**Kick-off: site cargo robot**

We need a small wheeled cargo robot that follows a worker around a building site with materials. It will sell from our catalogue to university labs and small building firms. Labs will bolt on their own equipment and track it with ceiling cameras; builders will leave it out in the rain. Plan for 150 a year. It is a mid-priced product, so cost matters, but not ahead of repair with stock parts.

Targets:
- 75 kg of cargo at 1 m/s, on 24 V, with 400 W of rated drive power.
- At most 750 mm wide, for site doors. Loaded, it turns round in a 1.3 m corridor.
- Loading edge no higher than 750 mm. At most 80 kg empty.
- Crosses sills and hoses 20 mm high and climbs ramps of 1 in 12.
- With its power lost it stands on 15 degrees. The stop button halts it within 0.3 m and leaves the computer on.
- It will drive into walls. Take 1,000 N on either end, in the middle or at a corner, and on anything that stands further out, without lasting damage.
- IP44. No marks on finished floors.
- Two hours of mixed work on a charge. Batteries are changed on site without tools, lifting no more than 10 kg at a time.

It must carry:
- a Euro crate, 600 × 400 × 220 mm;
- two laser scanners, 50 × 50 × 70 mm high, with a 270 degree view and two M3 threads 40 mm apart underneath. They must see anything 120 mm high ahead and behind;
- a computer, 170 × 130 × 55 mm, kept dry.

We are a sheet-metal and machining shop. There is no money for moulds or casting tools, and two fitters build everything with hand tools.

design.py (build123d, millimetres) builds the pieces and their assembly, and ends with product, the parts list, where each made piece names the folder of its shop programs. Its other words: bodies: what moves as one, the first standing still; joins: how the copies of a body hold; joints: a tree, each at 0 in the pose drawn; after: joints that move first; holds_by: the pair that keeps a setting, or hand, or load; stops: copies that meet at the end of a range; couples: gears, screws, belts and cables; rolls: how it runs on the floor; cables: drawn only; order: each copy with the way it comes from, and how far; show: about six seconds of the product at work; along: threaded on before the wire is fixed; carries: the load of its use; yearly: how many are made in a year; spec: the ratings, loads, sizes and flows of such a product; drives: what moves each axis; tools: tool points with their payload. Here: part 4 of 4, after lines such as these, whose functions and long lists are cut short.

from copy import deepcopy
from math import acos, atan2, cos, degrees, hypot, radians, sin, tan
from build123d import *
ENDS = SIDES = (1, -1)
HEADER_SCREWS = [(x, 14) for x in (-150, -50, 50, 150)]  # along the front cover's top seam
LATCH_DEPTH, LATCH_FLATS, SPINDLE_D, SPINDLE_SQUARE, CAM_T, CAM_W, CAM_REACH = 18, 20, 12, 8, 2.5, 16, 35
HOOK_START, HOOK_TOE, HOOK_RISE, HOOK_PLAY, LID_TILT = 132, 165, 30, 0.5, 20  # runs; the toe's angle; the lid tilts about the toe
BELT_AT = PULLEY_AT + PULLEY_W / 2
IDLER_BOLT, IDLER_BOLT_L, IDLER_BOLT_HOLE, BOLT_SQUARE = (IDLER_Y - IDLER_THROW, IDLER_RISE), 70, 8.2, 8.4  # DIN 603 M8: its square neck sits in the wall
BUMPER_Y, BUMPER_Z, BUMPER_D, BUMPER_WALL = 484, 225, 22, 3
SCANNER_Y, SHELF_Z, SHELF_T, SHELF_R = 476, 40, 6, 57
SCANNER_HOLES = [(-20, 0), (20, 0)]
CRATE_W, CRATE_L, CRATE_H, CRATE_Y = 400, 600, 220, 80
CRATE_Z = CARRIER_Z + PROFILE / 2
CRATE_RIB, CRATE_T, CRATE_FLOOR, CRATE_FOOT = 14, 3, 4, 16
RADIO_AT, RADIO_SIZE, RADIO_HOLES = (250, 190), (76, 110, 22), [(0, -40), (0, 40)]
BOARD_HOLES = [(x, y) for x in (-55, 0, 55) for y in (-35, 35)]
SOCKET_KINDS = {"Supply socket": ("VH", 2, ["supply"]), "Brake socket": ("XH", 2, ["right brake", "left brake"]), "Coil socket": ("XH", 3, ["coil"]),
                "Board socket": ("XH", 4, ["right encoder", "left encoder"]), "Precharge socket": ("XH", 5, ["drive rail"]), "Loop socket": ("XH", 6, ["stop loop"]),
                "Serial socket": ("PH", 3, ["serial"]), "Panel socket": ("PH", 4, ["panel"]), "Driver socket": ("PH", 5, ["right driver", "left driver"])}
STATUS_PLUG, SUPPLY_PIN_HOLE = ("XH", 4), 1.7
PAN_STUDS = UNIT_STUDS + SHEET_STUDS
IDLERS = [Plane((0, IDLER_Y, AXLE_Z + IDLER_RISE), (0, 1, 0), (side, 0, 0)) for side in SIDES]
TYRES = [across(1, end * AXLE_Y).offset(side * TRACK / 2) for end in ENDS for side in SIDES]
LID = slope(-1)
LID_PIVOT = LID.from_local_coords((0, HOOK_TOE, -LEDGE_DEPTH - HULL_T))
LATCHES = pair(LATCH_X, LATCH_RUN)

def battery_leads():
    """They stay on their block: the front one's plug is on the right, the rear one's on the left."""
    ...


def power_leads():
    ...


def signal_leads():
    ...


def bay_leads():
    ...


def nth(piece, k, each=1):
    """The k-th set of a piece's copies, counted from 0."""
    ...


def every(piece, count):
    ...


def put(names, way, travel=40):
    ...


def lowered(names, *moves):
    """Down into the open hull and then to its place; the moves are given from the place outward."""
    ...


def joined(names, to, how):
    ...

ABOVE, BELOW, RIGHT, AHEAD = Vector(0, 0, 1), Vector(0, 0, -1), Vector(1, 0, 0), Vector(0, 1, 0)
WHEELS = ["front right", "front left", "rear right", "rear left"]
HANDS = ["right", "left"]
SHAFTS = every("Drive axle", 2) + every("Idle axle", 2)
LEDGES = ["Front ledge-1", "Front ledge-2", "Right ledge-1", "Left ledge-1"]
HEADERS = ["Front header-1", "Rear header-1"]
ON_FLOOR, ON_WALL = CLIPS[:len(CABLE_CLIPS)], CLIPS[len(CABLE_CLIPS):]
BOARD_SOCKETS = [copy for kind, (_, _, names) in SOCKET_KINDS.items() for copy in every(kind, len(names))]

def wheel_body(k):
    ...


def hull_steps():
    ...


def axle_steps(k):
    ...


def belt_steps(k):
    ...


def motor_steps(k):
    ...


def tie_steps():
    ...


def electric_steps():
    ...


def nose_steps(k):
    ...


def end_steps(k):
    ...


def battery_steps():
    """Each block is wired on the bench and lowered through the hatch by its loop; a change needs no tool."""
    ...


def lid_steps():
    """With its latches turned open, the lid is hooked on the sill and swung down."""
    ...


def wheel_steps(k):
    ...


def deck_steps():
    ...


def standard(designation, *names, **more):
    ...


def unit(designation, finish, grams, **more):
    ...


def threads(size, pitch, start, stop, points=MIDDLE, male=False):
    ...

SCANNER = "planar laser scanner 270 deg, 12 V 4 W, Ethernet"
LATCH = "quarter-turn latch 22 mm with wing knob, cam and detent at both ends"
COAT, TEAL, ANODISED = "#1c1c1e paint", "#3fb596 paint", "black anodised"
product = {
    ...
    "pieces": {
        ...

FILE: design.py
        "Inertial unit": unit("inertial sensor, USB 5 V", "orange plastic", 25),
        "Radio": unit("radio modem with whip antenna, USB 5 V", "black plastic", 170, threads=threads(4, 0.7, 0, 8, RADIO_HOLES)),
        "Scanner": unit(SCANNER, "#111114 plastic", 120, threads=threads(3, 0.5, 0, 6, SCANNER_HOLES)),
        "Scanner cap": unit(SCANNER, "#f07d32 plastic", 10),
        "Stop button": unit("emergency stop switch 22 mm, NC, 24 V 3 A", "#c81e32 plastic", 40, threads=threads(22, 1, 0, -14, male=True)),
        "Key switch": unit("key switch 22 mm, NC, 24 V 3 A", "chrome", 50, threads=threads(22, 1, 0, -14, male=True)),
        "Power button": unit("latching push switch 22 mm, 24 V 15 A", "stainless steel", 40, threads=threads(22, 1, 0, -14, male=True)),
        "Ring nut": unit("panel ring nut M22 x 1", "zinc steel", 6, threads=threads(22, 1, 0, 4)),
        "Latch": unit(LATCH, "black plastic", 20, threads=threads(22, 1, 0, -LATCH_DEPTH, male=True)),
        "Latch knob": unit(LATCH, "black plastic", 15, threads=threads(5, 0.8, -LATCH_DEPTH - CAM_T, 13 - LATCH_DEPTH - CAM_T)),
        "Latch button": unit(LATCH, "chrome", 3),
        "Latch catch": unit(LATCH, "zinc steel", 15, material="steel"),
        "Lid buffer": unit("push-in buffer for a hole of 4.5", "#c8c8c8 plastic", 0.2, material="TPE"),
        "Drain valve": unit("push-in duckbill drain valve 8", "black rubber", 0.5, material="rubber EPDM"),
        "Bulkhead socket": unit("sealed panel connector M12 with its lead, D-coded for data and A-coded for supply", "brass", 20, threads=threads(12, 1, 12, 0, male=True)),
        "Bulkhead nut": unit("lock nut M12 x 1", "blackened steel", 2, threads=threads(12, 1, 0, 3)),
        "Scanner plug": unit("moulded cable connector M12", "black plastic", 12, threads=threads(12, 1, 4, 13)),
        "Deck clip": unit("screw-down clip for a cable of 3.5", "black plastic", 1, material="PA6"),
        "Charge lamp": unit("white LED light bar 7 x 11", "white plastic", 0.6),
        "State lamp": unit("yellow LED, 5 mm", "#d8c890 plastic", 0.3),
        "Tube plug": unit("soft ribbed plug for tube 22 x 3", "black plastic", 3, material="TPE"),
        "Cable clip": unit("self-adhesive clip for two cables", "white plastic", 3, material="PA6"),
        "Grommet": unit("cable grommet 20", "black rubber", 2, material="rubber EPDM"),
        "Sealing grommet": unit("split sealing grommet 20 for cables of 3 to 5", "black rubber", 3, material="rubber EPDM"),
        "Breather": unit("membrane vent M12 x 1.5", "black plastic", 3, threads=threads(12, 1.5, 0, -6, male=True)),
        "Crate": unit("Euro stacking crate 600 x 400 x 220", "#929a9b plastic", 1900, material="PP"),
        "Clay block": unit("perforated clay block 250 x 120 x 250", "#bd7450 paint", 5800, material="ceramic", prop=True),
        **{kind: unit(f"connector JST {series}, {poles} poles, with its keyed plug", "white plastic", 1)
           for kind, (series, poles, *_) in {**SOCKET_KINDS, "Status socket": STATUS_PLUG}.items()},
        **standard("reflective marker 16 on an M4 stud", "Deck marker", "Crate marker", finish="#dcdcdc plastic", grams=3, threads=threads(4, 0.7, 0, -8, male=True)),
        **standard("T-slot nut M5, slot 6", "Deck nut", "Carrier nut", "Crate nut", finish="zinc steel", grams=2, threads=threads(5, 0.8, -0.6, -4.8)),
        **standard("parallel key DIN 6885 A 6 x 6 x 28", "Hub key", "Pulley key", finish="steel", material="steel", grams=7),
        **standard("parallel key DIN 6885 A 6 x 6 x 56", "Motor key", finish="steel", material="steel", grams=15),
        **standard("circlip DIN 471 20 x 1.2", "Pulley circlip", "Motor circlip", finish="blackened steel", material="spring steel", grams=1.2, flexible=True),
        **standard("shim ring DIN 988 20 x 28 x 1.2", "Axle shim", finish="steel", material="steel", grams=2.8),
        **standard("circlip DIN 471 25 x 1.2", "Idler circlip", finish="blackened steel", material="spring steel", grams=1.9, flexible=True),
        **standard("cup square bolt DIN 603 M8 x 70, 8.8", "Tensioner bolt", finish="zinc steel", material="steel", grams=34,
                   threads=threads(8, 1.25, 22 - IDLER_BOLT_L, -IDLER_BOLT_L, male=True)),
        **standard("circlip DIN 472 47 x 1.75", "Bore circlip", finish="blackened steel", material="spring steel", grams=6, flexible=True),
        **standard("large washer ISO 7093 M5", "Crate washer", finish="zinc steel", material="steel", grams=1.5),
        **standard("spacer ring 4.3 x 8 x 2", "Bay limiter", "Liner limiter", "Cover limiter", finish="stainless steel", material="stainless steel", grams=0.6),
        **standard("spacer ring 5.3 x 15 x 2", "Rail limiter", finish="stainless steel", material="stainless steel", grams=2.4),
        **standard("gland lock nut M12 x 1.5", "Breather nut", finish="brass", grams=2, threads=threads(12, 1.5, 0, 3)),
        **standard("BEARING 6204", "Axle bearing inner", "Axle bearing outer"),
        **standard("BEARING 6805", "Idler bearing inner", "Idler bearing outer"),
        **standard("STUD M4x10", "Floor stud", "Fuse stud", "Bay stud"),
        **standard("STUD M4x10", "Hook stud", finish=TEAL),  # flush, and coated with the lid
        **standard("STUD M3x25", "Tray stud"),
        **standard("STANDOFF M3x10", "Board standoff", "Status standoff"),
        **standard("CLINCH M3", "Panel nut"),
        **standard("CLINCH M4", "Liner nut", "Bay cover nut", "Cover nut", "Header nut", "Chin nut", "Nose nut"),
        **standard("CLINCH M5", "Rail nut", "Hanger nut"),
        **standard("CLINCH M6", "Housing nut", "Stay nut"),
        **standard("ISO4032 M3", "Tray nut"),
        **standard("ISO4032 M4", "Floor nut", "Fuse nut", "Hook nut", "Bay nut", "Marker nut"),
        **standard("ISO4032 M8", "Tensioner nut"),
        **standard("ISO7089 M8", "Tensioner washer"),
        **standard("ISO7380 M3x10", "Board screw", "Status screw", "Panel screw", "Scanner screw", finish="stainless steel"),
        **standard("ISO7380 M4x6", "Clip screw", finish="stainless steel"),
        **standard("ISO7380 M4x16", "Liner screw", finish="stainless steel"),
        **standard("ISO7380 M4x10", "Cover screw", "Chin screw", "Nose screw", "Radio screw", finish="stainless steel"),
        **standard("ISO7380 M5x10", "Crate screw", "Latch screw", finish="stainless steel"),
        **standard("ISO7380 M5x12", "Cap screw", finish="stainless steel"),
        **standard("ISO7380 M5x20", "Carrier screw", finish="stainless steel"),
        **standard("ISO7380 M6x16", "Tie screw", "Stay screw", finish="stainless steel"),
        **standard("ISO7380 M6x35", "Bumper screw", finish="stainless steel"),
        **standard("ISO4762 M5x20", "Hanger screw"),
        **standard("ISO4762 M5x25", "Rail screw", "Corner screw"),
        **standard("ISO4762 M6x16", "Motor screw"),
        **standard("ISO4762 M6x25", "Housing screw", finish="zinc steel"),
        **standard("ISO10642 M5x10", "Deck screw"),
        **standard("ISO4017 M8x16", "Wheel bolt", "Axle bolt", finish="zinc steel"),
        **standard("ISO4017 M8x25", "Arm bolt"),
    },
    "bodies": {
        "chassis": ["Belly pan-1"],
        **{name: wheel_body(k) for k, name in enumerate(WHEELS)},
        **{hand + " idler": nth("Idler roller", k) + nth("Idler bearing outer", k, 2) for k, hand in enumerate(HANDS)},
        "lid": ["Battery lid-1", "Lid gasket-1", "Lid hook-1", *every("Hook stud", 3), *every("Hook nut", 3), *every("Lid buffer", 4), *every("Latch", 2), "Ring nut-4", "Ring nut-5"],
        **{hand + " latch": [f"Latch {part}-{k}" for part in ("knob", "button", "catch", "screw")] for k, hand in enumerate(HANDS[::-1], 1)},
    },
    "joins": [
        *joined(every("Side plate", 2), "Belly pan-1", "weld"),  # TIG, continuous outside seams
        *[[name, f"Side plate-{k % 2 + 1}", "weld"] for k, name in enumerate(LEDGES)],
        *joined(LEDGES, "Belly pan-1", "weld"),  # butted to the sills and dressed flush
        *[[HEADERS[k // 2], name, "weld"] for k, name in enumerate(LEDGES)],  # likewise
        *[[f"{piece}-{k}", f"Scanner shelf-{k}", "weld"] for k in (1, 2) for piece in ("Bracket face", "Right wing", "Left wing", "Bracket stay")],
        *[[f"{piece}-{k}", f"Bracket face-{k}", "weld"] for k in (1, 2) for piece in ("Right wing", "Left wing")],  # outside corner seams
        *[[cheek, f"{wing}-{k + 1}", "weld"] for k in range(2) for cheek, wing in zip(nth("Bracket cheek", k, 2), ("Right wing", "Left wing"))],
        *[join for k in range(2) for join in joined(nth("Bracket cheek", k, 2), f"Bracket face-{k + 1}", "weld")],
        *joined(every("Floor stud", len(PAN_STUDS)) + every("Board standoff", len(BOARD_HOLES)) + every("Chin nut", 4) + every("Nose nut", 4) + every("Fuse stud", 2)
                + every("Stay nut", 4), "Belly pan-1", "press"),  # studs, standoffs and nuts in sheet are self-clinching
        *[join for k, name in enumerate(LEDGES)
          for join in joined(nth("Liner nut", k) + nth("Rail nut", k) + (nth("Cover nut", k, 2) if k < 2 else nth("Panel nut", 3 - k, 2)), name, "press")],
        *joined(every("Header nut", len(HEADER_SCREWS)), HEADERS[0], "press"),
        *[join for k in range(4) for join in joined(nth("Housing nut", k, 4), f"Stiffener-{k % 2 + 1}", "press")],
        *joined(every("Hook stud", 3), "Battery lid-1", "press"),
        *joined(every("Tray stud", 4), "Battery tray-1", "press"),
        *joined(every("Bay stud", 12) + every("Bay cover nut", 4), "Bay liner-1", "press"),
        *joined(every("Status standoff", 2), "Status panel-1", "press"),
        *[join for k in range(2) for join in joined(nth("Hanger nut", k, 2), f"Bracket face-{k + 1}", "press")],
        *[join for k, shaft in enumerate(SHAFTS) for join in joined(nth("Axle bearing inner", k, 2), shaft, "press")],
        *[join for k in range(4) for join in joined(nth("Lip seal", k), f"Bearing housing-{k + 1}", "press")],
        *[join for k in range(2) for join in joined(nth("Idler bearing outer", k, 2), f"Idler roller-{k + 1}", "press")],
        *joined(every("Torque bush", 2), "Tie bar-3", "press"),
        *[[f"Torque bush-{k}", f"Torque arm-{k}", "snap"] for k in (1, 2)],
        *joined(every("Lid buffer", 4), "Battery lid-1", "snap"),
        *joined(every("Drain valve", 2), "Belly pan-1", "snap"),
        # Foam, film, floor clips, in-line fuse holders, lifting loops, pad and mat are self-adhesive
        ["Front gasket-1", "Front cover-1", "glue"],
        ["Lid gasket-1", "Battery lid-1", "glue"],
        *joined(every("Liner gasket", 2), "Bay liner-1", "glue"),
        *[[f"{piece}-{k}", f"Battery-{k}", "glue"] for k in (1, 2) for piece in ("Battery fuse", "Lifting loop")],
        ["Lamp window-1", "Status panel-1", "glue"],
        ["Bay gasket-1", "Bay cover-1", "glue"],
        *joined(ON_FLOOR + ["Precharge fuse-1"], "Belly pan-1", "glue"),
        *joined(ON_WALL, "Side plate-2", "glue"),
        *[join for k in range(2) for join in joined(nth("Tube plug", k, 2), f"Bumper tube-{k + 1}", "press")],
        ["Battery pad-1", "Battery tray-1", "glue"],
        ["Battery mat-1", "Battery-1", "glue"],
        *[["Battery strap-1", name, "tie"] for name in ("Battery tray-1", "Battery-1", "Battery-2")],  # drawn tight by its cam buckle, not knotted
        *joined(BOARD_SOCKETS, "Control board-1", "solder"),
        *joined(every("Charge lamp", 4) + every("State lamp", 3) + ["Status socket-1"], "Status board-1", "solder"),
        *joined(every("Clay block", 2), "Crate-1", "rests"),
    ],
    "joints": [  # a positive turn drives forward
        *[{"name": name, "type": "hinge", "on": "chassis", "moves": name, "at": list(tyre.origin), "axis": [-1, 0, 0]} for name, tyre in zip(WHEELS, TYRES)],
        *[{"name": hand + " idler", "type": "hinge", "on": "chassis", "moves": hand + " idler", "at": list(idler.offset(BELT_AT).origin), "axis": [-1, 0, 0]}
          for hand, idler in zip(HANDS, IDLERS)],
        *[{"name": hand + " latch", "type": "hinge", "on": "lid", "moves": hand + " latch", "at": list(LID.from_local_coords(at)), "axis": list(LID.z_dir * -side),
           "range": [0, 90], "holds_by": [f"Latch knob-{k}", f"Latch-{k}"]} for k, (hand, side, at) in enumerate(zip(HANDS[::-1], SIDES, LATCHES), 1)],
        {"name": "lid", "type": "hinge", "on": "chassis", "moves": "lid", "at": list(LID_PIVOT), "axis": list(RIGHT), "range": [0, LID_TILT],
         "after": {hand + " latch": 90 for hand in HANDS}, "holds_by": "hand"},
    ],
    "stops": [{"joint": "lid", "at": LID_TILT, "between": ["Battery lid-1", "Rear cover-1"]}],
    "couples": [
        *[{"follows": "rear " + hand, "drive": "front " + hand, "between": [f"Pulley-{k + 2}", f"Pulley-{k}"], "belt": f"Belt-{k}"} for k, hand in enumerate(HANDS, 1)],
        *[{"follows": hand + " idler", "drive": "front " + hand, "between": [f"Idler roller-{k}", f"Pulley-{k}"], "belt": f"Belt-{k}", "crossed": True}  # it runs on the belt's back
          for k, hand in enumerate(HANDS, 1)],
    ],
    # 0.52 N m (1.3 peak) at 4,600 rpm through 79:1 at 80% gives 33 N m (82) at 58 rpm, which is 1 m/s.
    # A turn on the spot at full load takes 45 to 60 N m, for seconds only: the control board limits it by the motors' currents, and to 0.15 m/s at the wheels.
    "drives": [{"joint": "front " + hand, "by": [f"Gearhead-{k}", f"Output shaft-{k}"], "rated": 33, "peak": 82, "speed": 348, "brake": True} for k, hand in enumerate(HANDS, 1)],
    "rolls": {"along": [0, 1, 0], "wheels": [[name, f"Tyre-{k}"] for k, name in enumerate(WHEELS, 1)]},
    "tools": [{"on": "Crate-1", "at": [0, CRATE_Y, CRATE_Z + CRATE_FLOOR], "payload_kg": 75}],
    "carries": [{"on": ["Crate-1"], "newtons": 736}],
    # Supply rails, all from two 12 V 20 Ah blocks, which the sockets put in series; each has a 60 A fuse ahead of its SB50 plug, which also takes the charger:
    #   drive 24 V, 26 A and 64 A for seconds, 6 mm2: slow 50 A fuse, contactor, bridged ways 1 and 3, both drivers; minus is ways 2 and 4
    #   logic 24 V, 10 A, 2.5 mm2: 15 A fuse, power button, way 5, outlet block; 3 A fuse, way 6, control board. These fuses lie behind the battery lid.
    #   12 V 5 A and 5 V 5 A: converters in the bay, to the fused outlets; 5 V 0.5 A: the control board's own converter
    # Motors: two 6 mm2 leads each from their driver, 13 A and 32 A peak. Drivers: four cores to the board's driver sockets. There are no fans.
    # Brakes: 24 V 0.3 A each, two cores to the brake sockets. Encoders: four shielded cores to the encoder sockets. Status board: four cores to the panel socket.
    # Stop button and key switch: in series on the stop loop socket, ahead of the contactor's coil, the precharge and both brakes; either cuts the drive rail and lets the brakes fall.
    # Drive rail socket, through a 2 A fuse to way 1: the board precharges the drivers through 47 ohm, clamps the rail, and won't start again unless it has seen the rail sink with the contactor off.
    # Computer: 12 V outlet, RS-232 to the serial socket. Scanners: 12 V outlet and Ethernet. Inertial unit and radio: USB.
    "cables": battery_leads() + power_leads() + signal_leads() + bay_leads(),
    # Both faces of the bumper feet, the bearing housings' flanges and all screw and bolt heads outside the side plates are bedded in sealant.
    # Every screw and nut is set with medium threadlocker. Each belt is set to 800 N a span, at which its lower span sounds 88 +-4 Hz; the tensioners' nuts then take 24 N m.
    "order": [
        *hull_steps(),
        *nose_steps(0), *nose_steps(1),
        *[step for k in range(4) for step in axle_steps(k)],
        *belt_steps(0), *belt_steps(1),
        lowered(ON_WALL, RIGHT * 40, AHEAD * -180),
        *motor_steps(0), *motor_steps(1),
        *tie_steps(),
        *electric_steps(),
        *end_steps(0), *end_steps(1),
        *[step for k in range(4) for step in wheel_steps(k)],
        *deck_steps(),
        *battery_steps(),
        *lid_steps(),
        put(every("Clay block", 2), ABOVE, 260),
    ],
    "show": [
        {"light": True, "seconds": 0.4},
        {"move": {"roll": -300}, "seconds": 1},
        {"move": {"roll": 900}, "seconds": 2.6},
        {"move": {"roll": 0}, "seconds": 2},
    ],
    "spec": {"grams": 61000, "size": [670, None, None], "volts": 24, "watts": 400, "ip": 44,
             # both drives at peak torque push with 1000 N: on the bumper's middle, on its corner, or on the scanner's shelf
             "loads": [{"on": "Bumper tube-1", "newtons": 1000, "way": [0, -1, 0], "at": [0, BUMPER_Y + BUMPER_D / 2, BUMPER_Z]},
                       {"on": "Bumper tube-2", "newtons": 1000, "way": [0, 1, 0], "at": [240, -BUMPER_Y, BUMPER_Z]},
                       {"on": "Scanner shelf-1", "newtons": 1000, "way": [0, -1, 0], "at": [0, SCANNER_Y + SHELF_R, SHELF_Z - SHELF_T / 2]}]},
}
